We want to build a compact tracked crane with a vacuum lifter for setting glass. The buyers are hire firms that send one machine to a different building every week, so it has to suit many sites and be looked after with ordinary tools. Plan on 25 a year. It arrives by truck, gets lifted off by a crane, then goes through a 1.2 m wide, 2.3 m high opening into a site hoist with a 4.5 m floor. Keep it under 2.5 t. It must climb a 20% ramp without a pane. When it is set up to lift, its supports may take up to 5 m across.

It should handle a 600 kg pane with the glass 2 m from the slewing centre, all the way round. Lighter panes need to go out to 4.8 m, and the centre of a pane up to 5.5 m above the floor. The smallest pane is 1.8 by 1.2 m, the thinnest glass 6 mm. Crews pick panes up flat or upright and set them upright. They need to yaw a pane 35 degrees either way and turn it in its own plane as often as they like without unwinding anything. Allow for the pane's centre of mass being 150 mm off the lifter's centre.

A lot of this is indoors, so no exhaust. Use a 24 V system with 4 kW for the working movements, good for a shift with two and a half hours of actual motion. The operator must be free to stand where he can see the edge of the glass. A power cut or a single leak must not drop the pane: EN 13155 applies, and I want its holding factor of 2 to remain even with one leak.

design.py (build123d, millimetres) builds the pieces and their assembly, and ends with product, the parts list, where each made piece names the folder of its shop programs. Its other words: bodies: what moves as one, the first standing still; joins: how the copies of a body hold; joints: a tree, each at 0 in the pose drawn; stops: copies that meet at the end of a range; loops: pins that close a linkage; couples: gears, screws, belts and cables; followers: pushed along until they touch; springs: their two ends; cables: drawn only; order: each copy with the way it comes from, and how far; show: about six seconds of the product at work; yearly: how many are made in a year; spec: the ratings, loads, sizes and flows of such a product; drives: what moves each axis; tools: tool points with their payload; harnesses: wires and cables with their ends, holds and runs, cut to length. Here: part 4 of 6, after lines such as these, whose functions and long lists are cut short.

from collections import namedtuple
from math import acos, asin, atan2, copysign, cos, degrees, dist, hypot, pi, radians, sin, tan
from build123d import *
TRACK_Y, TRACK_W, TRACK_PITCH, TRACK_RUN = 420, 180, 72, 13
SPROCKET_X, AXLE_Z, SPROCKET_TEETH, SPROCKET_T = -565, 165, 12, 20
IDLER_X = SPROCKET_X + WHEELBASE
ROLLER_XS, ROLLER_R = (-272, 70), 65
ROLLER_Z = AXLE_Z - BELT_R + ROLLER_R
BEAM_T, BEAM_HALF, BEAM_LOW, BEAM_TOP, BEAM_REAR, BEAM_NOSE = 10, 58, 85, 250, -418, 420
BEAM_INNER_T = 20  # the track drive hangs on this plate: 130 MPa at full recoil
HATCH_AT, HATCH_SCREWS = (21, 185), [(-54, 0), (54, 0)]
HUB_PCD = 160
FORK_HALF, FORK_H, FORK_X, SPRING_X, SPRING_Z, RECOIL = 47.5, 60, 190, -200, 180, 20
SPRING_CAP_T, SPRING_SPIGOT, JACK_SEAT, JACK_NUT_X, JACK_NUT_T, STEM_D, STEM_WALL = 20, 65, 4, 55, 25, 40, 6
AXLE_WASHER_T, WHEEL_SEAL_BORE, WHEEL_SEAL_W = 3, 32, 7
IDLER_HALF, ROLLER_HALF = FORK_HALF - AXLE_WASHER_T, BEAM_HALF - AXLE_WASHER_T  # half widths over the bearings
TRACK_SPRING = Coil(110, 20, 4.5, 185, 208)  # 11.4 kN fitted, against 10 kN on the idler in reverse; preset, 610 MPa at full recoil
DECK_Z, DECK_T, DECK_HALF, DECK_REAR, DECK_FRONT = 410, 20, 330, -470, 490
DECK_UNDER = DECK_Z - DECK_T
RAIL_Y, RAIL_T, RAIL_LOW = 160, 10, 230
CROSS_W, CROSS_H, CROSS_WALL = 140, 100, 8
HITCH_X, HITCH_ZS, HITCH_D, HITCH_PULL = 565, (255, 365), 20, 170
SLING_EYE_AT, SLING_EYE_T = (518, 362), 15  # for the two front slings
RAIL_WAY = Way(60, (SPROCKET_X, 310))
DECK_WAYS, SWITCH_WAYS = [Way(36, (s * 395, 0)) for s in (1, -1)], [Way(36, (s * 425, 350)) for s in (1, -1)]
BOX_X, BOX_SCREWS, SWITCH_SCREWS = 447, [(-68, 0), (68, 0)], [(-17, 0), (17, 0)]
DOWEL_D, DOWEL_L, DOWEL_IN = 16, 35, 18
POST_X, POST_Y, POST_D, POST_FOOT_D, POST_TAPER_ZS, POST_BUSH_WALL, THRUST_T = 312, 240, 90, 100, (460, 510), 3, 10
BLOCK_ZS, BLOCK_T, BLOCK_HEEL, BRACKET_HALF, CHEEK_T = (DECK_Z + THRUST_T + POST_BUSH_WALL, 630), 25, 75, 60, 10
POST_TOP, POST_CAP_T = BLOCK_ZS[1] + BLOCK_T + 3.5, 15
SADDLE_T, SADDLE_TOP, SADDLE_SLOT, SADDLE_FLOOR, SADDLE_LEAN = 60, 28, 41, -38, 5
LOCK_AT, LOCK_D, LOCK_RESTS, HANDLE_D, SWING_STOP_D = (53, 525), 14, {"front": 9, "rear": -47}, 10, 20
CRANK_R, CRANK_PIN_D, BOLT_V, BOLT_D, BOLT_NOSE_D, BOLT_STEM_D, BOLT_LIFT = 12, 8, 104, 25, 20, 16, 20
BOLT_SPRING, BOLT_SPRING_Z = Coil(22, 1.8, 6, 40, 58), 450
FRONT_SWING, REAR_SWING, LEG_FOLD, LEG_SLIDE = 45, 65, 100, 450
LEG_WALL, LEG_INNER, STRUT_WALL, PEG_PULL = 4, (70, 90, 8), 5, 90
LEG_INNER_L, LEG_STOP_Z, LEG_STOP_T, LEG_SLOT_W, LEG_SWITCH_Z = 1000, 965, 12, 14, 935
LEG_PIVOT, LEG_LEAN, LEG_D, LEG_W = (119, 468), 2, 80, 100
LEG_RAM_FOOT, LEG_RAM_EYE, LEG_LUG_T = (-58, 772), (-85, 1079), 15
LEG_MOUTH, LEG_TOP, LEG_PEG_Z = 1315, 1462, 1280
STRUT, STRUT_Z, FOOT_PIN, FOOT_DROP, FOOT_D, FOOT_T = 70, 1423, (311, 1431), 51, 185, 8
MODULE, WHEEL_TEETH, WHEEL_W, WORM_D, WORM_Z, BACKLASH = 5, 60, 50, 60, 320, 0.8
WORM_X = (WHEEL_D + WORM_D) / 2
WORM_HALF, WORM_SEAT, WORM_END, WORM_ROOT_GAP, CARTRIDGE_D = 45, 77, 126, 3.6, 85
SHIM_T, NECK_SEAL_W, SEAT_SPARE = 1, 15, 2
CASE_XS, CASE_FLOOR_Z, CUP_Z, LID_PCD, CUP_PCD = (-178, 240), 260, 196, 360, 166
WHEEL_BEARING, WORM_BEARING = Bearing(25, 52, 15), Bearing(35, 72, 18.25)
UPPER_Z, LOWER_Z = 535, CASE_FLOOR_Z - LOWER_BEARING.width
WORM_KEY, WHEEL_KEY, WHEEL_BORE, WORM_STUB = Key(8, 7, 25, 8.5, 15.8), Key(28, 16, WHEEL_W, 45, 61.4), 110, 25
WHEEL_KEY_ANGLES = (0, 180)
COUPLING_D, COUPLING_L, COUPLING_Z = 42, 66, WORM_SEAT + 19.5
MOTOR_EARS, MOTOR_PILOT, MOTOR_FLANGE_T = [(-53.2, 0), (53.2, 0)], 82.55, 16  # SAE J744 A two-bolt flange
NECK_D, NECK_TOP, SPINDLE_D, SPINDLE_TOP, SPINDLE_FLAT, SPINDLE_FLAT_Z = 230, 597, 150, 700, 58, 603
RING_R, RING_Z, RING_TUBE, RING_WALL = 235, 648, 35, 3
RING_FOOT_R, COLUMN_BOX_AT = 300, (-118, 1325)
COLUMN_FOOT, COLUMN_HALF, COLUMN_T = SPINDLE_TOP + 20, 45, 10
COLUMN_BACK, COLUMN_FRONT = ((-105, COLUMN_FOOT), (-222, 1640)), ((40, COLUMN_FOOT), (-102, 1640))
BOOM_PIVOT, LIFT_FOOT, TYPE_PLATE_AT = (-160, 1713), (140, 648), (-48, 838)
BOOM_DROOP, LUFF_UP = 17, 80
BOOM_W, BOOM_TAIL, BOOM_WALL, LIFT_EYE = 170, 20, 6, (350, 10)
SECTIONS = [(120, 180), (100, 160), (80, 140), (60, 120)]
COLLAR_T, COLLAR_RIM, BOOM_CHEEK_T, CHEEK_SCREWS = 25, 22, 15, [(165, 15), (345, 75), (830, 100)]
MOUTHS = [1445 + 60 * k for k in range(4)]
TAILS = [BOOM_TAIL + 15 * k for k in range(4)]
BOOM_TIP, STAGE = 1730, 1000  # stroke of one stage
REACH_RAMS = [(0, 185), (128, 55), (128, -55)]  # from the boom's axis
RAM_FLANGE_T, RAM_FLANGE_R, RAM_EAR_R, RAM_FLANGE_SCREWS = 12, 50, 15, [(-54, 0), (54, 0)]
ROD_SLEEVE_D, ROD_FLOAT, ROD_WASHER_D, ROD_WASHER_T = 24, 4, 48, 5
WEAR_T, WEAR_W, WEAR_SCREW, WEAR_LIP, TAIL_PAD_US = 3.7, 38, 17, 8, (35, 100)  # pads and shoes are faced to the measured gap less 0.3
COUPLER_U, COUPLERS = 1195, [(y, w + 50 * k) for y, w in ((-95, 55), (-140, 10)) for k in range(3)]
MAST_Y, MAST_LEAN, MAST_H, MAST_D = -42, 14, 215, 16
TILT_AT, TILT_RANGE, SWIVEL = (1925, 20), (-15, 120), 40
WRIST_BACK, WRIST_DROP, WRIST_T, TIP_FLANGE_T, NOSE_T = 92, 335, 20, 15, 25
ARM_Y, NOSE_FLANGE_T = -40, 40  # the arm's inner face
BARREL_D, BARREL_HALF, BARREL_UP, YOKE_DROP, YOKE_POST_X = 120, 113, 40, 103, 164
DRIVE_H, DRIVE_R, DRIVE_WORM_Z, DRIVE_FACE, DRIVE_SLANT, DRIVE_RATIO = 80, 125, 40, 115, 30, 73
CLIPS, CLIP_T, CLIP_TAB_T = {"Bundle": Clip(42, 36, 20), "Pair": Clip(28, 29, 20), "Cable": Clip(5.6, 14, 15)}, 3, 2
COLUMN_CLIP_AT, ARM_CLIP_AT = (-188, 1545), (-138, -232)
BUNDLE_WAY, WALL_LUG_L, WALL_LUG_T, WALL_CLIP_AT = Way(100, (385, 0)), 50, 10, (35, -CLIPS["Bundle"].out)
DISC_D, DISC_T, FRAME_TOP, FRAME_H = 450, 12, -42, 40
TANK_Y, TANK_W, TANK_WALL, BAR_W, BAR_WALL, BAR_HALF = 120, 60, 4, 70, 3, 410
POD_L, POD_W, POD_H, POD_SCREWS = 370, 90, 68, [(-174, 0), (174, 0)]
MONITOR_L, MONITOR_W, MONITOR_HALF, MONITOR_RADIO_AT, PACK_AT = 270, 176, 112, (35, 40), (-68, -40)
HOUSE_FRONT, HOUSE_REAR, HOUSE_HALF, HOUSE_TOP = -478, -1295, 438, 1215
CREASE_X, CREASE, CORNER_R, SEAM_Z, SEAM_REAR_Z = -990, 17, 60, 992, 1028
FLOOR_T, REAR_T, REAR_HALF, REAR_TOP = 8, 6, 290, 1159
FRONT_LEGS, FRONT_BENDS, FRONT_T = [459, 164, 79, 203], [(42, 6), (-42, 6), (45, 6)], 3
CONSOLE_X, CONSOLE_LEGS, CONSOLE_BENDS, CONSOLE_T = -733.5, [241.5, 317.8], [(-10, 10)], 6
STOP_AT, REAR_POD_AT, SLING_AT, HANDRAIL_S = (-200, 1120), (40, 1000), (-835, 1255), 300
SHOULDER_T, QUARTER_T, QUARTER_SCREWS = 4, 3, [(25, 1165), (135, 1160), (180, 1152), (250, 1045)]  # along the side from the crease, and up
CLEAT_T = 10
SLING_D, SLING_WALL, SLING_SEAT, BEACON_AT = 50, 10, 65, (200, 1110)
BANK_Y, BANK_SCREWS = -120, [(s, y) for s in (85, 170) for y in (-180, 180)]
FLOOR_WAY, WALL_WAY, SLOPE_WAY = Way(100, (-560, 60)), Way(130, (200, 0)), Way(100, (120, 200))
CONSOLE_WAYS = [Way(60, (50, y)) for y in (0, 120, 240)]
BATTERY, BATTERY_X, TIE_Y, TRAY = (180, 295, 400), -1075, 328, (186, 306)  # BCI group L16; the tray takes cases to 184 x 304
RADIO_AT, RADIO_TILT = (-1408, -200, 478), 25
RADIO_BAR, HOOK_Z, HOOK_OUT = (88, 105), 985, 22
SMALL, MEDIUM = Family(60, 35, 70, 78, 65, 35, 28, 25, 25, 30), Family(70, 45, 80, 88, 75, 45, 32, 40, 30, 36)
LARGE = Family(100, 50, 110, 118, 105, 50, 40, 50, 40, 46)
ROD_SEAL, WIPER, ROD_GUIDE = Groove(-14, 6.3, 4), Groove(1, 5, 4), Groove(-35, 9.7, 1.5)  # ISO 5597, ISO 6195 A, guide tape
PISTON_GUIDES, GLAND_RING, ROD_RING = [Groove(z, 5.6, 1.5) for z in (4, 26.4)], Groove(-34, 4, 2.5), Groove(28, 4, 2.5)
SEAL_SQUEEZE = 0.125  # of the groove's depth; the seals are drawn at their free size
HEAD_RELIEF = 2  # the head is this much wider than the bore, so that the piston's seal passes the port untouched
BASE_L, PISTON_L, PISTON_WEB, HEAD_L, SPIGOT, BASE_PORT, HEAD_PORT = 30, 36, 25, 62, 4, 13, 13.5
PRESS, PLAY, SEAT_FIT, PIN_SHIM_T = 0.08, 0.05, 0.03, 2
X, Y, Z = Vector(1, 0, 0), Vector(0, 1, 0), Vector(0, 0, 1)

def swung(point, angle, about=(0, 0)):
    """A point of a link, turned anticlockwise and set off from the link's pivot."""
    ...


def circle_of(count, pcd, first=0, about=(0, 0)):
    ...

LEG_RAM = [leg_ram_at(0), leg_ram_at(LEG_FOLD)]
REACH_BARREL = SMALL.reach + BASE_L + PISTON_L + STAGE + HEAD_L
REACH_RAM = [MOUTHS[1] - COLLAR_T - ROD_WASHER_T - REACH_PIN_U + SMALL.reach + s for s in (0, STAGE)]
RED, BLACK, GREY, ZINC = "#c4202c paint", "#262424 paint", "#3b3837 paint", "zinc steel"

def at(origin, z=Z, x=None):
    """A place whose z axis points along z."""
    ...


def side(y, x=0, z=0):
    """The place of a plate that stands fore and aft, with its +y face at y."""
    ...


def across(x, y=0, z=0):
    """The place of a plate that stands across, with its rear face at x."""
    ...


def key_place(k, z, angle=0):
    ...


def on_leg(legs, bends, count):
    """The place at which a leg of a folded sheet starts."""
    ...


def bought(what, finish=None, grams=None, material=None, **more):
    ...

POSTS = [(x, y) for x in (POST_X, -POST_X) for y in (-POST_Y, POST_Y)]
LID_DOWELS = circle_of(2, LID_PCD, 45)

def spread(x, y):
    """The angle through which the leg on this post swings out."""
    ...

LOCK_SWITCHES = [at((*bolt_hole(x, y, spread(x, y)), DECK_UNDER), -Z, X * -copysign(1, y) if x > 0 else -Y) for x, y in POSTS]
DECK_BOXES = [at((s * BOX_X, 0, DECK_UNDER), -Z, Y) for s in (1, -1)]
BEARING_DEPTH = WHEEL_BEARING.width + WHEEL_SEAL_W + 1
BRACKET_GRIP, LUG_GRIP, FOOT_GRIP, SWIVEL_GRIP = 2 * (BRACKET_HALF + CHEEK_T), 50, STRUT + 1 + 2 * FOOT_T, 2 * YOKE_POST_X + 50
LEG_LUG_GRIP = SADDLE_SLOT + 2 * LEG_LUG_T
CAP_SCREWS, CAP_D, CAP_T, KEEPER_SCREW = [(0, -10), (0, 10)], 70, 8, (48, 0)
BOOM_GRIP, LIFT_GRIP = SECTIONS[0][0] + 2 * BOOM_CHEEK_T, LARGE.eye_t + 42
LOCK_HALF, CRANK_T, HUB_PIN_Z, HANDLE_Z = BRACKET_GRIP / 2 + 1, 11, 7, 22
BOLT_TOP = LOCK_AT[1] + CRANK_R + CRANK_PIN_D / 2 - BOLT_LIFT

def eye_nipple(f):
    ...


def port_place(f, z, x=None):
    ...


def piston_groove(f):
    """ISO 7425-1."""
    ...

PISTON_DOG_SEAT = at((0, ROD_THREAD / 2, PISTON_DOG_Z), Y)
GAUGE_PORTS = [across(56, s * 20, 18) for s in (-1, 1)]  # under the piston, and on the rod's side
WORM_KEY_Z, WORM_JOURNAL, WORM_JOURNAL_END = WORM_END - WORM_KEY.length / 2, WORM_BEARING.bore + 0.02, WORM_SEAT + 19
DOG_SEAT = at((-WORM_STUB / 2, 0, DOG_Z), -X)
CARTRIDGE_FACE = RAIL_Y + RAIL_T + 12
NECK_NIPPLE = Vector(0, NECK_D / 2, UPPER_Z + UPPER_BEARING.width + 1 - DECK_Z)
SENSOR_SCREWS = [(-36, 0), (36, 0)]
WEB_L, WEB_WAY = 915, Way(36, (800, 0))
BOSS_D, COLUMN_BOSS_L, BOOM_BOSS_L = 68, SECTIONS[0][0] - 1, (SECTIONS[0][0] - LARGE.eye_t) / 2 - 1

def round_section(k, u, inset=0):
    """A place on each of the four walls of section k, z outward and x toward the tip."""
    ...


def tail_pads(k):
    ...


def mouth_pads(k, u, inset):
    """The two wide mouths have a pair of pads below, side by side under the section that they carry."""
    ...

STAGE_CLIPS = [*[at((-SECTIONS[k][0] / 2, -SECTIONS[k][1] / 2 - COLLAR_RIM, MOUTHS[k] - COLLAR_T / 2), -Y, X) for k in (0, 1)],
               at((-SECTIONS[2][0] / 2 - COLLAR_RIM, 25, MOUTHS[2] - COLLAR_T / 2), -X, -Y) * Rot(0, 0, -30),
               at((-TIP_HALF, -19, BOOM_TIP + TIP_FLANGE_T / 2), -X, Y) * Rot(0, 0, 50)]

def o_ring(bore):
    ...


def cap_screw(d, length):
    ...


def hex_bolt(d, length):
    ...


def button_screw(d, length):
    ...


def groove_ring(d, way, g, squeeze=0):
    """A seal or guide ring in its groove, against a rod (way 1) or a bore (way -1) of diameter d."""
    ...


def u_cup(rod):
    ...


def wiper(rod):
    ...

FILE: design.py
@bought("ORING 67x3", material="rubber NBR")
def make_medium_gland_ring():
    return o_ring(MEDIUM.bore + HEAD_RELIEF - 2 * GLAND_RING.depth)


@bought("ORING 45x3", material="rubber NBR")
def make_medium_rod_ring():
    return o_ring(MEDIUM.rod)


@bought("piston seal ISO 7425-1 100 x 84.5 x 6.3, PU ring on an NBR energiser, 400 bar", "blue plastic", 16, "TPU")
def make_large_bore_seal():
    return groove_ring(LARGE.bore, -1, piston_groove(LARGE), SEAL_SQUEEZE)


@bought("rod seal ISO 5597 50 x 58 x 6.3, PU U-cup, 400 bar", "blue plastic", 4, "TPU")
def make_large_rod_seal():
    return u_cup(LARGE.rod)


@bought("wiper seal ISO 6195 A 50 x 58 x 5", "black rubber", 4, "rubber NBR")
def make_large_wiper():
    return wiper(LARGE.rod)


@bought("PTFE-bronze guide tape 5.6 x 1.5, cut for a bore of 100", "brown plastic", 7, "PTFE", flexible=True)
def make_large_piston_guide():
    return groove_ring(LARGE.bore, -1, PISTON_GUIDES[0])


@bought("PTFE-bronze guide tape 9.7 x 1.5, cut for a rod of 50", "brown plastic", 7, "PTFE", flexible=True)
def make_large_rod_guide():
    return groove_ring(LARGE.rod, 1, ROD_GUIDE)


@bought("ORING 97x3", material="rubber NBR")
def make_large_gland_ring():
    return o_ring(LARGE.bore + HEAD_RELIEF - 2 * GLAND_RING.depth)


@bought("ORING 50x3", material="rubber NBR")
def make_large_rod_ring():
    return o_ring(LARGE.rod)


@bought("ISO4017 M6x16")
def make_bolt_m6x16():
    return hex_bolt(6, 16)


@bought("ISO4017 M10x25")
def make_bolt_m10x25():
    return hex_bolt(10, 25)


@bought("ISO4017 M10x35")
def make_bolt_m10x35():
    return hex_bolt(10, 35)


@bought("ISO4017 M10x40")
def make_bolt_m10x40():
    return hex_bolt(10, 40)


@bought("ISO4017 M12x25")
def make_bolt_m12x25():
    return hex_bolt(12, 25)


@bought("ISO4017 M16x40")
def make_bolt_m16x40():
    return hex_bolt(16, 40)


@bought("ISO4017 M20x100")
def make_bolt_m20x100():
    return hex_bolt(20, 100)


@bought("ISO4017 M20x180")
def make_bolt_m20x180():
    return hex_bolt(20, 180)


@bought("ISO7380 M6x8")
def make_button_m6x8():
    return button_screw(6, 8)


@bought("ISO7380 M6x12")
def make_button_m6x12():
    return button_screw(6, 12)


@bought("ISO7380 M8x10")
def make_button_m8x10():
    return button_screw(8, 10)


@bought("ISO4762 M3x6")
def make_screw_m3x6():
    return cap_screw(3, 6)


@bought("ISO4762 M4x10")
def make_screw_m4x10():
    return cap_screw(4, 10)


@bought("ISO4762 M6x16")
def make_screw_m6x16():
    return cap_screw(6, 16)


@bought("ISO4762 M6x60")
def make_screw_m6x60():
    return cap_screw(6, 60)


@bought("ISO4762 M8x16")
def make_screw_m8x16():
    return cap_screw(8, 16)


@bought("ISO4762 M8x20")
def make_screw_m8x20():
    return cap_screw(8, 20)


@bought("ISO4762 M10x30")
def make_screw_m10x30():
    return cap_screw(10, 30)


@bought("ISO4762 M10x40")
def make_screw_m10x40():
    return cap_screw(10, 40)


@bought("ISO4762 M12x35")
def make_screw_m12x35():
    return cap_screw(12, 35)


@bought("ISO4762 M12x40")
def make_screw_m12x40():
    return cap_screw(12, 40)


@bought("ISO4762 M16x50")
def make_screw_m16x50():
    return cap_screw(16, 50)


@bought("ISO4762 M16x60")
def make_screw_m16x60():
    return cap_screw(16, 60)


# ---------------------------------------------------------------- layout
PLACES, BODIES, JOINS, TIES, CLIPPED = {}, {"frame": []}, [], {}, {}
JOINTS, STOPS, LOOPS, COUPLES, FOLLOWERS, DRIVES, SPRINGS, HOSES = [], [], [], [], [], [], [], []
FLIP = Rot(180, 0, 0)


def spot(frame, x=0, y=0, z=0):
    return [round(v, 3) for v in (frame * Pos(x, y, z)).position]


def heading(frame, way=Z):
    return [round(v, 6) for v in (frame * Pos(way)).position - frame.position]


class Group:
    """A sub-assembly: its copies in the order of fitting, placed in its own frame."""

    def __init__(self, name, frame=Location(), body="frame"):
        self.name, self.frame, self.body, self.steps = name, frame, body, []

    def copy(self, piece, place, body=None):
        PLACES.setdefault(piece, []).append(self.frame * place)
        name = f"{piece}-{len(PLACES[piece])}"
        BODIES.setdefault(body or self.body, []).append(name)
        return name

    def step(self, names, place, way, travel, then=()):
        """then: further moves on the way out, in the product's frame."""
        first = heading(self.frame, way) if way else heading(self.frame * place)
        moves = {"path": [[v * travel for v in first], *map(list, then)]} if then else {"from": first, "travel": travel}
        self.steps.append({"put": names, **moves})

    def put(self, piece, place=Location(), way=None, travel=150, body=None, then=(), **joins):
        """It comes from way, or else along its own z axis."""
        name = self.copy(piece, place, body)
        self.step([name], place, way, travel, then)
        for kind, others in joins.items():
            JOINS.extend([name, other, kind] for other in ([others] if isinstance(others, str) else others))
        return name

    def bridge(self, name, on, foot, normal, along, frame=Location()):
        """A welded bridge for a cable tie."""
        place = frame * at(foot, along.cross(normal), along)
        TIES[name] = self.put("Tie bridge", place, Vector(heading(place, Y)), 60, weld=on)

    def clip(self, name, kind, place, body=None):
        """A P-clip and its screw; CLIPPED keeps the copy and the middle of its loop."""
        c = CLIPS[kind]
        CLIPPED[name] = self.put(f"{kind} clip", place, travel=40, body=body), self.frame * place * Pos(0, c.out, c.d / 2 + CLIP_T)
        self.put("Clip screw", place * Pos(0, 0, CLIP_TAB_T), travel=16, body=body)

    def last(self):
        return self.steps[-1]["put"][0]

    def take(self, group, way, travel=400, then=()):
        self.steps.append({"group": group.name, "steps": group.steps})
        self.step(["@" + group.name], None, way, travel, then)

    def grommet(self, piece, plate, place, way):
        self.put(piece, place * Pos(way.at), travel=18, snap=plate)

    def unit(self, way, travel, *parts):
        names = [self.copy(*part) for part in parts]
        self.step(names, None, way, travel)
        return names

    def bearing(self, kind, place, way, inner, outer):
        return self.unit(way, 120, (f"{kind} bearing inner", place, inner), (f"{kind} bearing outer", place, outer))

    def screws(self, piece, face, points=((0, 0),), body=None, then=()):
        """Every screw is set with medium threadlocker."""
        return [self.put(piece, face * Pos(point), travel=int(piece.rpartition("x")[2]) + 4, body=body, then=then) for point in points]

    def wound(self, piece, place=Location()):
        self.steps.append({"put": [self.copy(piece, place)], "in_place": "wound"})

    def fixed(self, piece, place, screws, ear=5, then=()):
        """A small unit on two M4 screws."""
        name = self.put(piece, place, travel=20, then=then)
        self.screws("Screw m4x10", place * Pos(0, 0, ear), screws, then=then)
        return name

    def pin(self, piece, middle, grip, body=None, clip="Circlip", shim="Pin shim"):
        pin = self.put(piece, middle * Pos(0, 0, grip / 2), travel=grip + 15, body=body)
        self.put(shim, middle * Pos(0, 0, -grip / 2 - 0.1) * FLIP, travel=20, body=body)
        self.put(clip, middle * Pos(0, 0, -grip / 2 - PIN_SHIM_T - 0.25) * FLIP, travel=20, body=body, snap=pin)

    def capped_pin(self, piece, middle, grip, body=None, then=()):
        self.put(piece, middle, travel=grip + 4, body=body, then=then)
        for cap, end, screws in (("Pin cap", middle, CAP_SCREWS), ("Pin keeper", middle * FLIP, [*CAP_SCREWS, KEEPER_SCREW])):
            self.put(cap, end * Pos(0, 0, grip / 2), travel=30, body=body)
            self.screws("Screw m8x20", end * Pos(0, 0, grip / 2 + CAP_T), screws, body, then and (Vector(heading(end)) * 30, Z * 60, Vector(heading(end)) * 600))


def joint(name, kind, on, moves, place, limits=None, **more):
    JOINTS.append({"name": name, "type": kind, "on": on, "moves": moves, "at": spot(place), "axis": heading(place),
                   **({"range": list(limits)} if limits else {}), **more})


def drive(name, by, rated, peak, speed):
    # What brakes with the oil off: a spring brake in each track drive, and a load-holding valve on every other motor and cylinder
    DRIVES.append({"joint": name, "by": list(by), "rated": rated, "peak": peak, "speed": speed, "brake": True})


def hose(d, *stations, finish="black rubber"):
    """Stations are (body, frame, point, direction)."""
    HOSES.append({"d": d, "finish": finish, "through": [[body, spot(frame, *point), heading(frame, Vector(way).normalized())]
                                                        for body, frame, point, way in stations]})


class Ram(Group):
    """A cylinder along z from its foot pin, with the ports toward +x."""

    def __init__(self, name, frame, kind, lengths, now, barrel_body, rod_body, flanged=False):
        super().__init__(name, frame, barrel_body)
        f, size = {"Lift": (LARGE, "Large"), "Leg": (MEDIUM, "Medium")}.get(kind, (SMALL, "Small"))
        ends = "Reach" if kind == "Reach" else size

        def bushed_eye(group, place, way, on):
            group.put(f"{size} bush", place, press=group.put(f"{ends} eye", place, way, weld=on))
            if f != SMALL:
                group.put("Grease nipple", place * eye_nipple(f), travel=20)

        floor = f.reach + BASE_L
        head_z, piston_z = floor + PISTON_L + lengths[1] - lengths[0], floor + now - lengths[0]
        self.travel = [length - now for length in lengths]
        self.ports = port_place(f, f.reach + BASE_PORT, Z), port_place(f, head_z + HEAD_PORT, -Z)
        self.tube = self.put(f"{kind} ram tube", Pos(0, 0, floor - SPIGOT))
        self.put("Flanged head" if flanged else f"{ends} head", Pos(0, 0, head_z), weld=self.tube)
        self.base = self.put(f"{ends} base", Pos(0, 0, f.reach), -Z, weld=self.tube)
        if not flanged:
            bushed_eye(self, at((0, -f.eye_t / 2, 0), Y), -Z, self.base)
        rod, gland = Group(f"{name} rod", frame, rod_body), Group(f"{name} gland", frame * Pos(0, 0, head_z + HEAD_L), barrel_body)
        self.rod = rod.put(f"{kind} ram rod", Pos(0, 0, piston_z + PISTON_WEB))
        if kind != "Reach":
            bushed_eye(rod, side(f.eye_t / 2, 0, now), Z, self.rod)
        self.gland = gland.put(f"{size} gland")
        gland.wound(f"{size} rod guide")
        for seal in ("rod seal", "wiper"):
            gland.put(f"{size} {seal}", snap=self.gland)
        gland.put(f"{size} gland ring", Pos(0, 0, GLAND_RING.z + 2), -Z)
        rod.take(gland, -Z, lengths[0])
        piston = Group(f"{name} piston", frame * Pos(0, 0, piston_z), rod_body)
        self.piston = piston.put(f"{size} piston")
        piston.put(f"{size} rod ring", Pos(0, 0, ROD_RING.z + 2), snap=self.piston)
        piston.put(f"{size} bore seal", way=-Z, snap=self.piston)
        for groove in PISTON_GUIDES:
            piston.wound(f"{size} piston guide", Pos(0, 0, groove.z - PISTON_GUIDES[0].z))
        rod.take(piston, -Z, 150)
        if f == LARGE:  # the piston is screwed against the rod's shoulder at 900 Nm with high-strength threadlocker, and the dog locks it
            rod.put("Dog screw", Pos(0, 0, piston_z) * PISTON_DOG_SEAT, travel=20)  # with threadlocker
        else:
            rod.screws("Screw m16x50", Pos(0, 0, piston_z) * FLIP)  # class 12.9, at 300 Nm
        self.take(rod, Z, lengths[0] + 100)

    def pipe_up(self, group, gauges=()):
        """The holding valve at the foot with what is screwed into its gauge ports, and its pipe to the head."""
        valve, elbow = (self.frame * port for port in self.ports)
        fittings = [("Gauged valve" if gauges else "Holding valve", valve), ("Port elbow", elbow), *[(piece, valve * port) for piece, port in zip(gauges, GAUGE_PORTS)]]
        self.holder, _, *fitted = [group.put(piece, group.frame.inverse() * place, travel=40, body=self.body) for piece, place in fittings]
        self.sensors = [name for name in fitted if name.startswith("Pressure")]
        hose(10, (self.body, valve, (58, 0, 18), X), (self.body, elbow, (24, 0, 18), -X), finish=ZINC)
        return valve

    def stops(self, name, ends=None):
        STOPS.extend({"joint": name, "at": end, "between": [self.piston, other]} for end, other in zip(ends or self.travel, (self.base, self.gland)))

    def powers(self, hinge, ends, *ratings):
        """The stroke drives a hinge and sets its two ends."""
        drive(self.stroke, (self.tube, self.piston), *ratings)
        self.stops(hinge, ends)


def pinned_ram(name, kind, plane, foot, eye, lengths, ports, on, pushes, gauges=(), **more):
    """A cylinder between two pins that stand square to a plane, with its joints."""
    along = (Vector(eye) - Vector(foot)).normalized()
    frame = plane * at((*foot, 0), along, Z.cross(along) * ports)
    ram = Ram(f"{name} cylinder", frame, kind, lengths, dist(foot, eye), f"{name} barrel", f"{name} rod")
    ram.valve, ram.stroke = ram.pipe_up(ram, gauges), f"{name} stroke"
    joint(f"{name} barrel", "hinge", on, f"{name} barrel", plane * Pos(foot))
    joint(ram.stroke, "slide", f"{name} barrel", f"{name} rod", frame, ram.travel, **more)
    LOOPS.append({"between": [f"{name} rod", pushes], "at": spot(plane, *eye), "axis": heading(plane)})
    ram.stops(ram.stroke)
    return ram


FRONT_WALL = at((HOUSE_FRONT, 0, DECK_Z), -X, Z)
SLOPE = FRONT_WALL * on_leg(FRONT_LEGS, FRONT_BENDS, 3)
BANK = SLOPE * Pos(0, BANK_Y) * FLIP
CONSOLE = at((CONSOLE_X, 0, HOUSE_TOP - CONSOLE_T), Z, -X)
DESK = CONSOLE * on_leg(CONSOLE_LEGS, CONSOLE_BENDS, 1) * Pos(0, 0, CONSOLE_T)
REAR_POD = across(HOUSE_REAR + REAR_T, *REAR_POD_AT) * Rot(0, 0, 180)
STOP_PLACE, BEACON_PLACE = (at((HOUSE_REAR, *point), -X) for point in (STOP_AT, BEACON_AT))
BOOM = Pos(BOOM_PIVOT[0], 0, BOOM_PIVOT[1]) * Rot(0, BOOM_DROOP, 0)
BOOM_AXIS = BOOM * across(0, 0, BOOM_W)
MAST = BOOM_AXIS.inverse() * BOOM * Pos(MOUTHS[2] - COLLAR_T / 2, MAST_Y, BOOM_W + SECTIONS[2][1] / 2 + COLLAR_RIM) * Rot(0, -MAST_LEAN, 0)
WRIST = Pos(spot(BOOM, TILT_AT[0], 0, TILT_AT[1]))
YOKE = WRIST * Pos(-WRIST_BACK, 0, -WRIST_DROP)
TILT_DRIVE = WRIST * at((0, ARM_Y, 0), Y, -Z)
ROTATE_DRIVE = YOKE * Pos(0, 0, -YOKE_DROP - WRIST_T) * Rot(0, 0, DRIVE_SLANT) * FLIP
HEAD = YOKE * Pos(0, 0, -YOKE_DROP - WRIST_T - DRIVE_H)
PUMP_POD = Rot(0, 0, 180) * Pos(0, TANK_Y + TANK_W / 2 + POD_W / 2 + 6, FRAME_TOP - 13) * FLIP
MONITOR_POD = Pos(0, TANK_Y + TANK_W / 2 + MONITOR_HALF, FRAME_TOP - 13) * FLIP
SIDES = {-1: "right", 1: "left"}
CORNERS = ["front right", "front left", "rear right", "rear left"]
LEGS_OUT = {f"{corner} swing": spread(*post) for corner, post in zip(CORNERS, POSTS)}
UNLOCKED = {f"{corner} lock": 180 + LOCK_RESTS[corner.split()[0]] for corner in CORNERS}
SIDE_DOOR = Y * -900
OVER_BATTERIES = [(150, 0, -80), SIDE_DOOR]


def chassis():
    """MAG fillet welds throughout."""
    g = Group("chassis")
    rails = [g.put("Frame rail", side(RAIL_Y + RAIL_T))]
    walls = [g.put("Case wall", across(x), -Y, weld=rails[0]) for x in (CASE_XS[0] - 10, CASE_XS[1])]
    floor = g.put("Case floor", Pos(0, 0, CASE_FLOOR_Z), -Y, 400, weld=rails + walls)
    rails.append(g.put("Frame rail", side(-RAIL_Y), weld=[floor, *walls]))
    g.put("Bearing cup", Pos(0, 0, CUP_Z), -Z, weld=floor)
    members = {x: g.put("Cross member", side(0, x, BEAM_TOP - CROSS_H / 2), -Z, weld=rails) for x in (POST_X, -POST_X)}
    for name, x, y in (("rear member", -POST_X, 120), ("front member", POST_X, 120), ("slew member", POST_X, 60)):
        g.bridge(name, members[x], (x, y, BEAM_TOP - CROSS_H), -Z, X)
    g.bridge("case", floor, (0, 140, CASE_FLOOR_Z), -Z, X)
    deck = g.put("Deck", Pos(0, 0, DECK_UNDER), weld=rails + walls)
    for corner, (x, y) in zip(CORNERS, POSTS):
        g.put("Leg post", Pos(x, y, BEAM_TOP), travel=200, weld=members[x])
        half = spread(x, y) / 2
        behind = (BLOCK_HEEL + SWING_STOP_D / 2) / cos(radians(half))
        g.put("Swing stop", Pos(*swung((-copysign(behind, x), 0), half, (x, y)), DECK_Z), weld=deck)
        g.bridge(f"{corner} deck", deck, (copysign(425, x), copysign(55, y), DECK_Z), Z, Y)
    for y in (20 - DECK_HALF - 4, DECK_HALF - 6):
        g.put("Deck skirt", side(y), Y * copysign(1, y), weld=deck)
    front = g.put("Front plate", across(DECK_FRONT - 10), weld=[deck, *rails])
    for z in HITCH_ZS:
        g.put("Hitch lug", Pos(HITCH_X, 0, z), X, weld=front)
    for s in SIDES:
        g.put("Sling eye", side(s * (RAIL_Y + RAIL_T / 2) + SLING_EYE_T / 2, *SLING_EYE_AT), X, weld=front)
    posts = [g.put("Ring post", Rot(0, 0, turn) * side(6, RING_R), Z, weld=deck) for turn in (180, 0)]
    for turn in (0, 180):
        g.put("Guard ring", Pos(0, 0, RING_Z) * Rot(0, 0, turn), weld=posts)
    for s, hand in SIDES.items():
        beam = Group(f"{hand} track beam", Pos(0, s * TRACK_Y))

        def upright(offset, t=BEAM_T):
            return side(s * offset + t / 2)

        inner = beam.put("Beam inner plate", upright(-BEAM_HALF - BEAM_INNER_T / 2, BEAM_INNER_T))
        beam.put("Fork guide", upright(BEAM_T / 2 - BEAM_HALF) * Pos(0, AXLE_Z), Y * s, weld=inner)
        top = beam.put("Beam top", Pos(0, 0, BEAM_TOP - BEAM_T), weld=inner)
        seat = beam.put("Spring seat", across(SPRING_X - 15), Y * s, weld=[inner, top])
        outside = Group(f"{hand} beam side", beam.frame)
        outer = outside.put(f"Beam plate {hand}", upright(BEAM_HALF + BEAM_T / 2), weld=[top, seat])
        outside.put("Fork guide", upright(BEAM_HALF - BEAM_T / 2) * Pos(0, AXLE_Z), Y * -s, weld=outer)
        beam.take(outside, Y * s)
        g.take(beam, Y * s)
        JOINS.extend([inner, member, "weld"] for member in members.values())
    floor = g.put("House floor", Pos(0, 0, DECK_Z - FLOOR_T), weld=[deck, *rails])
    front = g.put("Front wall", FRONT_WALL, Z, weld=floor)
    rear = g.put("Rear wall", across(HOUSE_REAR), -X, weld=floor)
    wall_lug = Pos(HOUSE_FRONT, 0, DECK_Z + BUNDLE_WAY.at[0] - CLIPS["Bundle"].d / 2 - CLIP_T - WALL_LUG_T)
    g.put("Wall lug", wall_lug, X, 40, weld=front)
    g.put("Battery tray", Pos(BATTERY_X, 0, DECK_Z), weld=floor)
    g.put("Radio hook", at((HOUSE_REAR + REAR_T, RADIO_AT[1], HOOK_Z), -X, Z), weld=rear)
    g.bridge("wall", rear, (0, 85, 0), Z, Y, REAR_POD)
    g.bridge("aerial", rear, (120, 85, 0), Z, X, REAR_POD)
    g.bridge("floor", floor, (-880, -345, DECK_Z), Z, -Y)
    g.bridge("contactors", floor, (-680, -415, DECK_Z), Z, X)
    g.bridge("front wall", front, (300, 110, FRONT_T), Z, -X, FRONT_WALL)
    console = g.put("Console", CONSOLE, weld=[front, rear])
    g.bridge("console", console, (120, -150, 0), -Z, -X, CONSOLE)
    bar = []
    for s, hand in SIDES.items():
        g.put("Cover post", side(s * (HOUSE_HALF - 4) + 4), Y * s, weld=front)
        shoulder = g.put("Shoulder plate", side(s * (HOUSE_HALF + SHOULDER_T / 2) + SHOULDER_T / 2), Y * s, 300, weld=[front, console, *bar])
        g.put("Console cleat", Pos(CREASE_X, s * HOUSE_HALF) * Rot(0, 0, 180 + s * CREASE) * side((s + 1) * CLEAT_T / 2), Y * s, weld=console)
        if not bar:
            sling = Group("sling bar", side(0, *SLING_AT))
            bar = [sling.put("Sling bar", weld=shoulder)]
            for end in (Location(), FLIP):
                sling.put("Sling collar", end * Pos(0, 0, HOUSE_HALF - SLING_SEAT - 10), weld=bar)
            g.take(sling, Z)
    g.put("Handrail", DESK * Pos(HANDRAIL_S, 0), weld=console)
    g.put("Battery packing", Pos(BATTERY_X, 0, DECK_Z), travel=25, then=[Y * 900], rests=floor)
    for rail, place in zip(rails, PLACES["Frame rail"]):
        g.grommet("Rail grommet", rail, place, RAIL_WAY)
        for way in SWITCH_WAYS:
            g.grommet("Column grommet", rail, place, way)
    for s in SIDES:
        g.put("Grease nipple", at((0, s * (RAIL_Y + RAIL_T), WORM_Z), Y * s), travel=20)
    for way, place in zip(DECK_WAYS, DECK_BOXES):
        g.grommet("Deck grommet", deck, PLACES["Deck"][0], way)
        g.fixed("Input box", place, BOX_SCREWS)
    g.lock_sensors = [g.fixed("Leg sensor", place, SWITCH_SCREWS, 6) for place in LOCK_SWITCHES]
    g.grommet("Floor grommet", floor, PLACES["House floor"][0], FLOOR_WAY)
    g.grommet("Wall grommet", front, FRONT_WALL, WALL_WAY)
    g.grommet("Slope grommet", front, FRONT_WALL, BUNDLE_WAY)
    g.clip("wall", "Bundle", wall_lug * Pos(*WALL_CLIP_AT, WALL_LUG_T))
    g.grommet("Slope grommet", front, SLOPE, SLOPE_WAY)
    for way in CONSOLE_WAYS:
        g.grommet("Console grommet", console, CONSOLE, way)
    return g


def track_wheel(name, frame, wheel, axle_piece, half, carrier):
    g = Group(name, frame, name)
    g.wheel = g.put(wheel)
    rings = [g.bearing("Wheel", FLIP * Pos(0, 0, half - BEARING_DEPTH), -Z, carrier, name)]
    shaft = g.put(axle_piece, body=carrier)
    rings.append(g.bearing("Wheel", Pos(0, 0, half - BEARING_DEPTH), Z, carrier, name))
    for inner, outer in rings:
        JOINS.extend([[inner, shaft, "press"], [outer, g.wheel, "press"]])
    for end in (Location(), FLIP):
        g.put("Wheel seal", end * Pos(0, 0, half - WHEEL_SEAL_W), press=g.wheel)
        g.put("Axle washer", end * Pos(0, 0, half - BEARING_DEPTH + WHEEL_BEARING.width), body=carrier)
    joint(name, "hinge", carrier, name, frame * FLIP)
    return g


def undercarriage(g, s):
    hand, y, out = SIDES[s], s * TRACK_Y, Y * s
    fork, hub = Group(f"{hand} fork", Pos(0, y), f"{hand} fork"), f"{hand} track"
    yoke = fork.put("Fork yoke", across(FORK_X, 0, SPRING_Z))
    faces = [at((IDLER_X, k * FORK_HALF, AXLE_Z), Y * k) for k in (-1, 1)]
    arms = [fork.put("Fork arm", face, weld=yoke) for face in faces]
    stem = fork.put("Fork stem", across(JACK_NUT_X + JACK_NUT_T, 0, SPRING_Z), -X, weld=yoke)
    fork.put("Jack nut", across(JACK_NUT_X, 0, SPRING_Z), -X, weld=stem)
    cap_x = SPRING_X + TRACK_SPRING.fitted
    jack = Group(f"{hand} jack screw", fork.frame, fork.body)  # it sets the track's tension, by a spanner through the hatch
    jack.put("Bolt m20x100", at((cap_x + SPRING_CAP_T - JACK_SEAT + 12.5, 0, SPRING_Z), -X))
    jack.put("Jack lock nut", at((JACK_NUT_X, 0, SPRING_Z), -X), X)
    fork.take(jack, -X, 150)
    joint(f"{hand} recoil", "slide", "frame", fork.body, across(FORK_X, y, AXLE_Z), (-RECOIL, 0))
    idler = track_wheel(f"{hand} idler", side(y, IDLER_X, AXLE_Z), "Idler", "Idler axle", IDLER_HALF, fork.body)
    fork.take(idler, X)
    for face in faces:
        fork.put("Axle screw", face * Pos(0, 0, BEAM_T))
    spring = g.put("Track spring", across(SPRING_X, y, SPRING_Z), -Z, 300)
    g.put("Spring cap", across(cap_x, y, SPRING_Z), travel=SPRING_SPIGOT + 10, body=fork.body, then=[Z * -300])
    bolt, = g.screws("Bolt m20x180", at((SPRING_X - 15, y, SPRING_Z), -X), body=fork.body)
    g.take(fork, X, 500)
    SPRINGS.append({"copy": spring, "from": ["frame", [SPRING_X, y, SPRING_Z]], "to": [fork.body, [cap_x, y, SPRING_Z]]})
    number = 1 + (s > 0)
    STOPS.extend([{"joint": f"{hand} recoil", "at": 0, "between": [bolt, f"Spring seat-{number}"]},
                  {"joint": f"{hand} recoil", "at": -RECOIL, "between": [arms[s > 0], f"Fork guide-{2 * number}"]}])
    for k, x in enumerate(ROLLER_XS, 1):
        g.take(track_wheel(f"{hand} roller {k}", side(y, x, ROLLER_Z), "Track roller", "Roller axle", ROLLER_HALF, "frame"), -Z)
        g.put("Axle screw", at((x, y, ROLLER_Z), out) * Pos(0, 0, BEAM_HALF + BEAM_T))
        g.screws("Bolt m10x40", at((x, y, ROLLER_Z), -out) * Pos(0, 0, BEAM_HALF + BEAM_INNER_T))
    hatch = at((HATCH_AT[0], y, HATCH_AT[1]), out) * Pos(0, 0, BEAM_HALF + BEAM_T)
    g.put("Beam hatch", hatch)
    g.screws("Button m6x12", hatch * Pos(0, 0, 2), HATCH_SCREWS)
    axis = at((SPROCKET_X, y, AXLE_Z), out)
    motor = g.unit(out, 300, ("Track motor", axis), ("Track hub", axis, hub))
    g.screws("Screw m10x40", axis * FLIP * Pos(0, 0, BEAM_HALF + BEAM_INNER_T), circle_of(6, HUB_PCD), then=[out * -102, Z * -300])
    sprocket = g.put("Sprocket", axis * Pos(0, 0, -SPROCKET_T / 2), body=hub)
    g.screws("Bolt m10x35", axis * Pos(0, 0, SPROCKET_T / 2), circle_of(8, HUB_PCD), hub)
    track = g.copy("Rubber track", side(y, SPROCKET_X, AXLE_Z))
    g.steps.append({"put": [track], "in_place": "wound"})  # endless, it is levered over the wheels with the idler drawn back
    joint(hub, "hinge", "frame", hub, at((SPROCKET_X, y, AXLE_Z), Y))
    COUPLES.append({"follows": idler.name, "drive": hub, "between": [idler.wheel, sprocket], "belt": track})
    drive(hub, motor, 700, 900, 180)  # torque in low gear, speed in high

def column():
    g = Group("column", body="column")
    g.spindle = g.put("Spindle")
    for y in (LIFT_GRIP / 2, 20 - LIFT_GRIP / 2):
        g.put("Lift lug", side(y), X, weld=g.spindle)
    foot = g.put("Column foot", Pos(0, 0, SPINDLE_TOP), weld=g.spindle)
    far = g.put("Column side", side(COLUMN_HALF + COLUMN_T), Z, weld=foot)
    webs = []
    for (low, high), inset in ((COLUMN_BACK, COLUMN_T + 4), (COLUMN_FRONT, -4)):
        along = Vector(high[0] - low[0], 0, high[1] - low[1]).normalized()
        webs.append(g.put("Column web", at((low[0] + inset, 0, low[1] - COLUMN_T * along.X), along.cross(Y), along), -Y, weld=[foot, far]))
    g.bridge("column", webs[0], (WEB_WAY.at[0] + 70, 0, COLUMN_T), Z, X, PLACES["Column web"][0])
    near = g.put("Column side", side(-COLUMN_HALF), weld=[foot, *webs])
    for name, x, z in (("column foot", -45, 900), ("column waist", -90, 1130), ("column head", -150, 1540)):
        g.bridge(name, far, (x, COLUMN_HALF + COLUMN_T, z), Y, Z)
    half = COLUMN_BOSS_L / 2
    tube = g.put("Column boss", side(half, *BOOM_PIVOT), weld=[far, near])
    for turn in (Location(), FLIP):
        g.put("Large bush", side(0, *BOOM_PIVOT) * turn * Pos(0, 0, half - LARGE.eye_t), press=tube)
    g.put("Grease nipple", at((BOOM_PIVOT[0] - BOSS_D / 2, 0, BOOM_PIVOT[1]), -X), travel=20)
    g.fixed("Input box", at((COLUMN_BOX_AT[0], COLUMN_HALF + COLUMN_T, COLUMN_BOX_AT[1]), Y, Z), BOX_SCREWS)
    g.clip("column", "Bundle", side(-COLUMN_HALF - COLUMN_T, *COLUMN_CLIP_AT) * Rot(0, 0, 95))
    g.clip("lift", "Pair", side(COLUMN_HALF + COLUMN_T, *COLUMN_CLIP_AT) * Rot(0, 0, 220) * FLIP)
    g.put("Type plate", side(-COLUMN_HALF - COLUMN_T, *TYPE_PLATE_AT), travel=20, glue=near)
    g.grommet("Column grommet", webs[0], PLACES["Column web"][0], WEB_WAY)
    for angle in WHEEL_KEY_ANGLES:
        g.put("Wheel key", key_place(WHEEL_KEY, WORM_Z, angle))
    return g


def slew_gear(g):
    wheel = g.put("Worm wheel", Pos(0, 0, WORM_Z), travel=500, body="column")
    axis = at((WORM_X, 0, WORM_Z), Y, -X)
    shaft = Group("worm shaft", axis, "slew worm")
    worm = shaft.put("Worm")
    rings = [shaft.bearing("Worm", turn * Pos(0, 0, WORM_SEAT), way, "slew worm", "frame") for turn, way in ((Location(), Z), (FLIP, -Z))]
    shaft.put("Worm key", key_place(WORM_KEY, WORM_KEY_Z))
    shaft.put("Worm coupling", Pos(0, 0, COUPLING_Z))
    shaft.put("Dog screw", DOG_SEAT, travel=20)  # with threadlocker
    g.take(shaft, Y, 700)
    g.steps[-1]["aside"] = {wheel: [-15, 0, 0]}
    for (inner, outer), end in zip(rings, (axis, axis * FLIP)):
        g.put("Worm shim", end * Pos(0, 0, RAIL_Y + RAIL_T), travel=30, then=[X * -30, Z * -300])
        g.put("Worm cartridge", end, travel=110, then=[X * -30, Z * -300], press=outer)
        JOINS.append([inner, worm, "press"])
    g.put("Worm cover", axis * FLIP * Pos(0, 0, CARTRIDGE_FACE), travel=30, then=[X * -30, Z * -300])
    face = axis * Pos(0, 0, CARTRIDGE_FACE) * FLIP
    motor = g.unit(Y, 400, ("Slew motor", face), ("Slew motor shaft", face, "slew worm"))
    for ear in MOTOR_EARS:
        g.screws("Screw m12x40", axis * Pos(0, 0, CARTRIDGE_FACE + MOTOR_FLANGE_T), [ear], then=[X * -copysign(10, ear[0]), Y * 400])
    g.screws("Screw m12x35", axis * FLIP * Pos(0, 0, CARTRIDGE_FACE + 12), MOTOR_EARS)
    # The lid is screwed and dowelled to the deck before the column's two seats and the worm's bores are machined in line
    lid = Group("slew lid", Pos(0, 0, DECK_Z))
    neck = lid.put("Slew neck", weld=lid.put("Slew lid"))
    lid.put("Grease nipple", at(NECK_NIPPLE, Y), travel=20)
    for x, y in LID_DOWELS:
        g.put("Dowel", Pos(x, y, DECK_Z - DOWEL_IN), travel=30, press="Deck-1")
    g.take(lid, Z)
    for x, y in circle_of(12, LID_PCD):
        g.put("Lid screw", Pos(x, y, DECK_Z + 20), travel=40)
    upper = g.bearing("Upper", Pos(0, 0, UPPER_Z), Z, "column", "frame")
    g.put("Neck seal", Pos(0, 0, NECK_TOP - NECK_SEAL_W), press=neck)
    post = column()
    g.take(post, Z, 600)
    g.put("Wheel spacer", Pos(0, 0, CASE_FLOOR_Z), -Z, body="column")
    lower = g.bearing("Lower", Pos(0, 0, LOWER_Z), -Z, "column", "frame")
    JOINS.extend([[upper[0], post.spindle, "press"], [upper[1], neck, "press"], [lower[1], "Bearing cup-1", "press"]])
    end_plate = g.put("Spindle plate", Pos(0, 0, LOWER_Z) * FLIP, body="column")
    g.screws("Screw m12x35", Pos(0, 0, LOWER_Z - 12) * FLIP, circle_of(4, 72, 45), "column")
    under = Pos(0, 0, CUP_Z) * FLIP
    g.put("Cup cover", under)
    g.screws("Bolt m6x16", under * Pos(0, 0, 6), circle_of(4, CUP_PCD, 45))
    _, sensor_hub = g.unit(-Z, 100, ("Slew sensor", under * Pos(0, 0, 6)), ("Slew sensor hub", Pos(0, 0, LOWER_Z) * FLIP, "column"))
    JOINS.append([sensor_hub, end_plate, "glue"])  # retaining compound
    g.screws("Screw m4x10", under * Pos(0, 0, 11), SENSOR_SCREWS)
    joint("slew", "hinge", "frame", "column", Pos(0, 0, UPPER_Z), (-180, 180), after={**LEGS_OUT, "luff": 80})
    joint("slew worm", "hinge", "frame", "slew worm", axis)
    COUPLES.append({"follows": "slew worm", "drive": "slew", "ratio": -WHEEL_TEETH, "between": [worm, wheel]})
    drive("slew", motor, 3000, 4500, 6)  # its valve section relieves at 140 bar


def swing_lock(b, name, hand, cheek):
    """The bolt in its lugs on the inner cheek, and the crankshaft that brings its handle outside."""
    plan = Pos(LOCK_AT[0], -hand * BOLT_V) * Rot(0, 0, 90 - 90 * hand)
    bolt_body, crank_body, seat = f"{name} bolt", f"{name} lock", BOLT_SPRING_Z + BOLT_SPRING.fitted
    for piece, z in (("Lock guide", BLOCK_ZS[0]), ("Lock lug", seat)):
        b.put(piece, plan * Pos(0, 0, z), Y * -hand, weld=cheek)
    axis = at((LOCK_AT[0], 0, LOCK_AT[1]), Y * hand) * Rot(0, 0, hand * LOCK_RESTS[name.split()[0]])
    crank = Group(f"{name} crank", b.frame * axis * Rot(0, 0, 90 - 90 * hand), crank_body)
    shaft = crank.put("Lock shaft")
    pin = crank.put("Crank pin", at((0, CRANK_R, -LOCK_HALF), -Z), travel=30, press=shaft)
    b.take(crank, Y * -hand, 200)
    handle = Group(f"{name} handle", b.frame * axis * Pos(0, 0, LOCK_HALF), crank_body)
    hub = handle.put("Lock hub")
    handle.put("Lock handle", across(0, 0, HANDLE_Z), weld=hub)
    b.take(handle, Y * hand, 50)
    b.put("Hub pin", axis * across(-15, 0, LOCK_HALF + HUB_PIN_Z), travel=35, body=crank_body, press=[hub, shaft])
    spring = b.put("Bolt spring", plan * Pos(0, 0, BOLT_SPRING_Z), Y * -hand)
    bolt = b.put("Lock bolt", plan, -Z, body=bolt_body)
    tappet = b.put("Pin washer", plan * Pos(0, 0, BOLT_TOP), travel=20, body=bolt_body)
    b.screws("Bolt m10x25", plan * Pos(0, 0, BOLT_TOP + 5), body=bolt_body)
    joint(crank_body, "hinge", b.body, crank_body, b.frame * side(0, *LOCK_AT))
    joint(bolt_body, "slide", b.body, bolt_body, b.frame * plan * Pos(0, 0, BLOCK_ZS[0]), (0, BOLT_LIFT))
    FOLLOWERS.append({"joint": bolt_body, "between": [tappet, pin], "toward": -1})
    STOPS.append({"joint": bolt_body, "at": 0, "between": [bolt, "Deck-1"]})
    SPRINGS.append({"copy": spring, "from": [bolt_body, spot(b.frame * plan, z=BOLT_SPRING_Z)], "to": [b.body, spot(b.frame * plan, z=seat)]})
    return bolt


def outrigger(g, x, y):
    name, hand = CORNERS[POSTS.index((x, y))], copysign(1, x * y)
    out, swing = Y * hand, spread(x, y)
    frame = Pos(x, y) * Rot(0, 0, 0 if x > 0 else 180)
    b = Group(f"{name} outrigger", frame, f"{name} bracket")
    first = b.put("Bracket cheek", side(BRACKET_HALF + CHEEK_T))
    blocks = [b.put(piece, Pos(0, 0, z), -Y, weld=first) for piece, z in zip(("Bracket heel", "Bracket block"), BLOCK_ZS)]
    saddle = b.put("Ram saddle", Pos(LEG_RAM_FOOT[0], 0, LEG_RAM_FOOT[1]) * Rot(0, SADDLE_LEAN, 0), -Y, weld=first)
    second = b.put("Bracket cheek", side(-BRACKET_HALF), weld=[*blocks, saddle])
    cheek = second if hand > 0 else first
    for tie_name, u, z in (("saddle", -15, 740), ("cheek", 45, 625), ("heel", 100, 525)):
        b.bridge(f"{name} {tie_name}", cheek, (u, -hand * BRACKET_GRIP / 2, z), -out, Z)
    bolt = swing_lock(b, name, hand, cheek)
    b.put("Heel bush", Pos(0, 0, BLOCK_ZS[0]), -Z, press=blocks[0])
    b.put("Post bush", Pos(0, 0, BLOCK_ZS[1] + BLOCK_T) * FLIP, Z, 35, then=[X * copysign(300, x)], press=blocks[1])

    upright = frame * Pos(LEG_PIVOT[0], 0, LEG_PIVOT[1]) * Rot(0, -LEG_LEAN, 0)
    leg, slider = Group(f"{name} leg", upright, f"{name} leg"), Group(f"{name} extension", upright, f"{name} extension")
    inboard = Rot(0, 0, 90 + 90 * hand)
    tube = leg.put("Leg tube", inboard)
    half = BRACKET_HALF - 0.5
    pivot = leg.put("Leg boss", side(half), weld=tube)
    for lug_y in (LEG_LUG_GRIP / 2, LEG_LUG_T - LEG_LUG_GRIP / 2):
        leg.put("Leg lug", side(lug_y), -X, weld=tube)
    stop_seat = inboard * at((0, LEG_W / 2, LEG_STOP_Z), Y)
    leg.put("Stop boss", stop_seat, weld=tube)
    leg.bridge(f"{name} leg 1", tube, (0, LEG_W / 2, 800), Y, Z, inboard)
    for number, z in ((2, 580), (3, 330)):
        leg.bridge(f"{name} leg {number}", tube, (-LEG_D / 2, -hand * 25, z), -X, Z)
    for turn in (Location(), FLIP):
        leg.put("Small bush", side(0) * turn * Pos(0, 0, half - SMALL.eye_t), press=pivot)
    inner = slider.put("Leg extension", inboard)
    cap = slider.put("Leg cap", Pos(0, 0, LEG_TOP), weld=inner)
    head = slider.put("Leg head", Pos(0, 0, LEG_MOUTH), -Z, LEG_INNER_L + 50, weld=cap)
    slider.put("Foot strut", across(0, 0, STRUT_Z), weld=head)
    foot = Group(f"{name} foot", upright * Pos(FOOT_PIN[0], 0, FOOT_PIN[1]) * Rot(0, LEG_LEAN, 0), f"{name} foot")
    sole = foot.put("Foot disc", Pos(0, 0, -FOOT_DROP - FOOT_T))
    for lug_y in (FOOT_GRIP / 2, FOOT_T - FOOT_GRIP / 2):
        foot.put("Foot lug", side(lug_y), Z, weld=sole)
    slider.take(foot, -Z)
    slider.pin("Foot pin", at((FOOT_PIN[0], 0, FOOT_PIN[1]), out), FOOT_GRIP)
    leg.take(slider, Z, LEG_INNER_L)
    stop_screw, = leg.screws("Bolt m12x25", stop_seat * Pos(0, 0, LEG_STOP_T))
    out_sensor = leg.fixed("Leg sensor", inboard * at((0, LEG_W / 2, LEG_SWITCH_Z), Y), SWITCH_SCREWS, 6)
    peg = at((-LEG_D / 2, 0, LEG_PEG_Z), -X)
    pegged = leg.put("Leg peg", peg, body=f"{name} peg")
    STOPS.append({"joint": f"{name} peg", "at": 0, "between": [pegged, tube]})
    b.take(leg, X)
    b.pin("Bracket pin", at((LEG_PIVOT[0], 0, LEG_PIVOT[1]), out), BRACKET_GRIP)

    joint(f"{name} swing", "hinge", "frame", b.body, frame * Pos(0, 0, LOCK_AT[1]), sorted((0, swing)),
          after={f"{name} lock": UNLOCKED[f"{name} lock"]}, holds_by=[bolt, "Deck-1"])
    meet = [blocks[0], f"Swing stop-{POSTS.index((x, y)) + 1}"]
    STOPS.extend({"joint": f"{name} swing", "at": end, "between": meet} for end in (0, swing))
    joint(f"{name} fold", "hinge", b.body, leg.body, upright * at((0, 0, 0), Y), (0, LEG_FOLD), after={f"{name} swing": swing})
    joint(f"{name} peg", "slide", leg.body, f"{name} peg", upright * peg, (0, PEG_PULL), comes_out=True)
    joint(f"{name} extend", "slide", leg.body, slider.body, upright * Pos(0, 0, LEG_MOUTH), (0, LEG_SLIDE), after={f"{name} peg": PEG_PULL}, holds_by=[pegged, inner])
    STOPS.extend({"joint": f"{name} extend", "at": end, "between": meet} for end, meet in ((0, [head, tube]), (LEG_SLIDE, [inner, stop_screw])))
    joint(f"{name} foot", "hinge", slider.body, foot.body, foot.frame * side(0), (-2.8, 196), holds_by="load")
    ram = pinned_ram(name, "Leg", frame * side(0), LEG_RAM_FOOT, swung(LEG_RAM_EYE, LEG_LEAN, LEG_PIVOT), LEG_RAM, 1, b.body, leg.body,
                     ("Pressure sensor", "Port plug"), after={f"{name} swing": swing})
    ram.out_sensor = out_sensor
    b.take(ram, -X)
    b.pin("Saddle pin", at((LEG_RAM_FOOT[0], 0, LEG_RAM_FOOT[1]), out), BRACKET_GRIP, None, "Medium circlip", "Medium shim")
    b.pin("Leg pin", frame.inverse() * upright * at((LEG_RAM_EYE[0], 0, LEG_RAM_EYE[1]), out), LEG_LUG_GRIP, leg.body, "Medium circlip", "Medium shim")
    ram.powers(f"{name} fold", (0, LEG_FOLD), 58000, 65000, 52)  # at 170 bar; its valve holds the worst foot load, 95 kN, at 250 bar
    g.put("Thrust ring", frame * Pos(0, 0, DECK_Z), travel=300)
    g.take(b, Z, 500)
    clear = Y * copysign(400, y)
    g.put("Post cap", frame * Pos(0, 0, POST_TOP), travel=10, then=[X * -copysign(130, x), Z * 10, clear])
    g.screws("Bolt m16x40", frame * Pos(0, 0, POST_TOP + POST_CAP_T), then=[(copysign(45, x), 0, 50), clear])
    return ram


def boom_stage(k, body, following):
    """A section with its collar, its wear pads, and the cylinder that pushes the next one."""
    g = Group(body, BOOM_AXIS, body)
    tube = g.put(("Outer boom", "First section", "Second section", "Third section")[k])
    plate = g.put(("Outer", "First", "Second", "Third")[k] + " collar", Pos(0, 0, MOUTHS[k] - COLLAR_T), travel=200, weld=tube)
    upright = BOOM_AXIS.inverse() * BOOM
    half = SECTIONS[0][0] / 2
    g.bridge(f"collar {k}", plate, (-10, -SECTIONS[k][1] / 2 - COLLAR_RIM, MOUTHS[k] - COLLAR_T / 2), -Y, X)
    if k == 0:
        g.bridge("boom side", tube, (-half, -75, 1020), -X, Z)
        for s in SIDES:
            cheek = g.put("Boom cheek", upright * side(s * (half + BOOM_CHEEK_T / 2) + BOOM_CHEEK_T / 2), X * s, weld=tube)
            for n, (u, w) in enumerate(((480, 60), (720, 78)) if s < 0 else (), 1):
                g.bridge(f"cheek {n}", cheek, (-half - BOOM_CHEEK_T, w - BOOM_W, u), -X, Z)
            g.put("Boom boss", upright * at((LIFT_EYE[0], s * half, LIFT_EYE[1]), Y * -s), -Y, weld=cheek)
            g.put("Ram anchor", upright * side(s * (LUG_GRIP / 2 - 6) + 6, 0, BOOM_W), Y, weld=tube)
        g.put("Boom end plate", Pos(0, 0, BOOM_TAIL) * FLIP, weld=tube)
        g.put("Boom doubler", round_section(0, STAGE)[0], weld=tube)
        g.put("Coupler plate", Pos(0, 0, COUPLER_U), -X, weld=tube)
    if k == 2:
        g.mast = g.put("Hose mast", MAST, weld=plate)
    if k == 3:
        g.put("Tip flange", Pos(0, 0, BOOM_TIP), weld=tube)
    if k:
        for place in tail_pads(k):
            g.put("Tail pad", place, press=tube)
        g.put(("First shoe", "Second shoe", "Third shoe")[k - 1], round_section(k, TAILS[k])[0])
        for place in mouth_pads(k - 1, MOUTHS[k - 1], BOOM_WALL):
            g.put("Mouth pad", place * Rot(90, 0, 0), Vector(heading(place)), body=STAGES[k - 1])
    if following:
        seat = Pos(*REACH_RAMS[k], MOUTHS[k] + RAM_FLANGE_T)
        foot = seat * Pos(0, 0, -REACH_BARREL) * Rot(0, 0, -90 if k == 2 else 90)
        g.ram = Ram(f"{following} cylinder", BOOM_AXIS * foot, "Reach", REACH_RAM, REACH_RAM[0], body, following, flanged=k > 0)
        g.take(g.ram, Z, 1400)
        if k:
            g.screws("Screw m12x35", seat, RAM_FLANGE_SCREWS)
        else:
            g.pin("Lug pin", foot * at((0, 0, 0), Y), LUG_GRIP)
        g.ram.valve = g.ram.pipe_up(g)
    return g


STAGES = ["boom", "stage 1", "stage 2", "stage 3"]


def boom():
    stages = [boom_stage(k, body, following) for k, (body, following) in enumerate(zip(STAGES, STAGES[1:] + [None]))]
    g = stages[0]
    g.rams = [stage.ram for stage in stages[:3]]
    joint("luff", "hinge", "column", "boom", side(0, *BOOM_PIVOT), (0, BOOM_DROOP + LUFF_UP), after=LEGS_OUT)
    for k, (ram, stage) in enumerate(zip(g.rams, stages[1:])):
        g.take(stage, Z, 1700)
        for place in mouth_pads(k, MOUTHS[k] + WEAR_LIP, BOOM_WALL - WEAR_SCREW):
            way_out = [Y * -300] * (place.position.X < WEAR_W)
            g.put("Pad washer", Pos(place.position), travel=20, body=STAGES[k], then=way_out)
            g.screws("Bolt m6x16", Pos(place.position + Z * 1.6), body=STAGES[k], then=way_out)
        rod_end = Pos(*REACH_RAMS[k], MOUTHS[k + 1])
        g.put("Rod washer", rod_end * Pos(0, 0, -COLLAR_T - ROD_WASHER_T), X, body=stage.body)
        g.put("Rod sleeve", rod_end, travel=40, body=stage.body)
        g.screws("Screw m16x60", rod_end * Pos(0, 0, 1 + ROD_WASHER_T), body=stage.body)
        joint(f"telescope {k + 1}", "slide", STAGES[k], stage.body, BOOM_AXIS * Pos(0, 0, MOUTHS[k]), (0, STAGE))
        ram.stops(f"telescope {k + 1}")
        drive(f"telescope {k + 1}", (ram.tube, ram.piston), 30000, 48000, 70)
    for name, kind, (u, w) in zip(("cheek root", "cheek middle", "cheek tip"), ("Cable", "Bundle", "Bundle"), CHEEK_SCREWS):
        g.clip(name, kind, at((-BOOM_GRIP / 2, w - BOOM_W, u), -X, Z))
    u, w = CHEEK_SCREWS[1]
    g.clip("far cheek", "Pair", at((BOOM_GRIP / 2, w - BOOM_W, u), X, -Z))
    for body, place in zip(STAGES[2::-1], STAGE_CLIPS[2::-1]):
        g.clip(body, "Bundle", place, body)
    g.put("Mast fender", MAST * Pos(0, 0, 3.8), travel=250, body=STAGES[2], glue=stages[2].mast)
    g.put("Mast knob", MAST * Pos(0, 0, MAST_H), body=STAGES[2], press=stages[2].mast)
    for point, colour in zip(COUPLERS, ("Blue", "Red", "Yellow", "Yellow", "Blue", "Red")):
        place = Pos(*point, COUPLER_U + 6)
        coupling = g.put("Quick coupling", place, travel=80)
        g.put("Bulkhead nut", place * Pos(0, 0, -6) * FLIP, travel=80)
        g.put(f"{colour} cap", place * Pos(0, 0, 44), travel=30, press=coupling)
    tail = Pos(0, 0, BOOM_TAIL - 6) * Rot(0, 0, 90) * FLIP
    g.put("Boom sensor", tail)
    g.screws("Screw m4x10", tail * Pos(0, 0, 5), SENSOR_SCREWS)
    return g


def slewing_drive(name, frame, housing_body, ring_body, kind, motor_kind, face, height, dowels, ratio):
    g = Group(f"{name} drive", frame, housing_body)
    worm_body = f"{name} worm"
    housing, ring, worm = g.unit(Z, 150, (f"{kind} housing", Location()), (f"{kind} ring", Location(), ring_body), (f"{kind} worm", face, worm_body))
    g.motor = g.unit(Y, 120, (f"{motor_kind} motor", face), (f"{motor_kind} shaft", face, worm_body))
    for x, y in dowels[0]:
        g.put("Dowel", at((x, y, DOWEL_IN), -Z), travel=30, press=housing)
    for x, y in dowels[1]:
        g.put("Dowel", Pos(x, y, height - DOWEL_IN), travel=30, body=ring_body, press=ring)
    g.screws("Screw m10x30", face * FLIP * Pos(0, 0, 12), MOTOR_EARS)
    joint(worm_body, "hinge", housing_body, worm_body, frame * face)
    COUPLES.append({"follows": worm_body, "drive": name, "ratio": ratio, "between": [worm, ring], "unit": True})
    return g
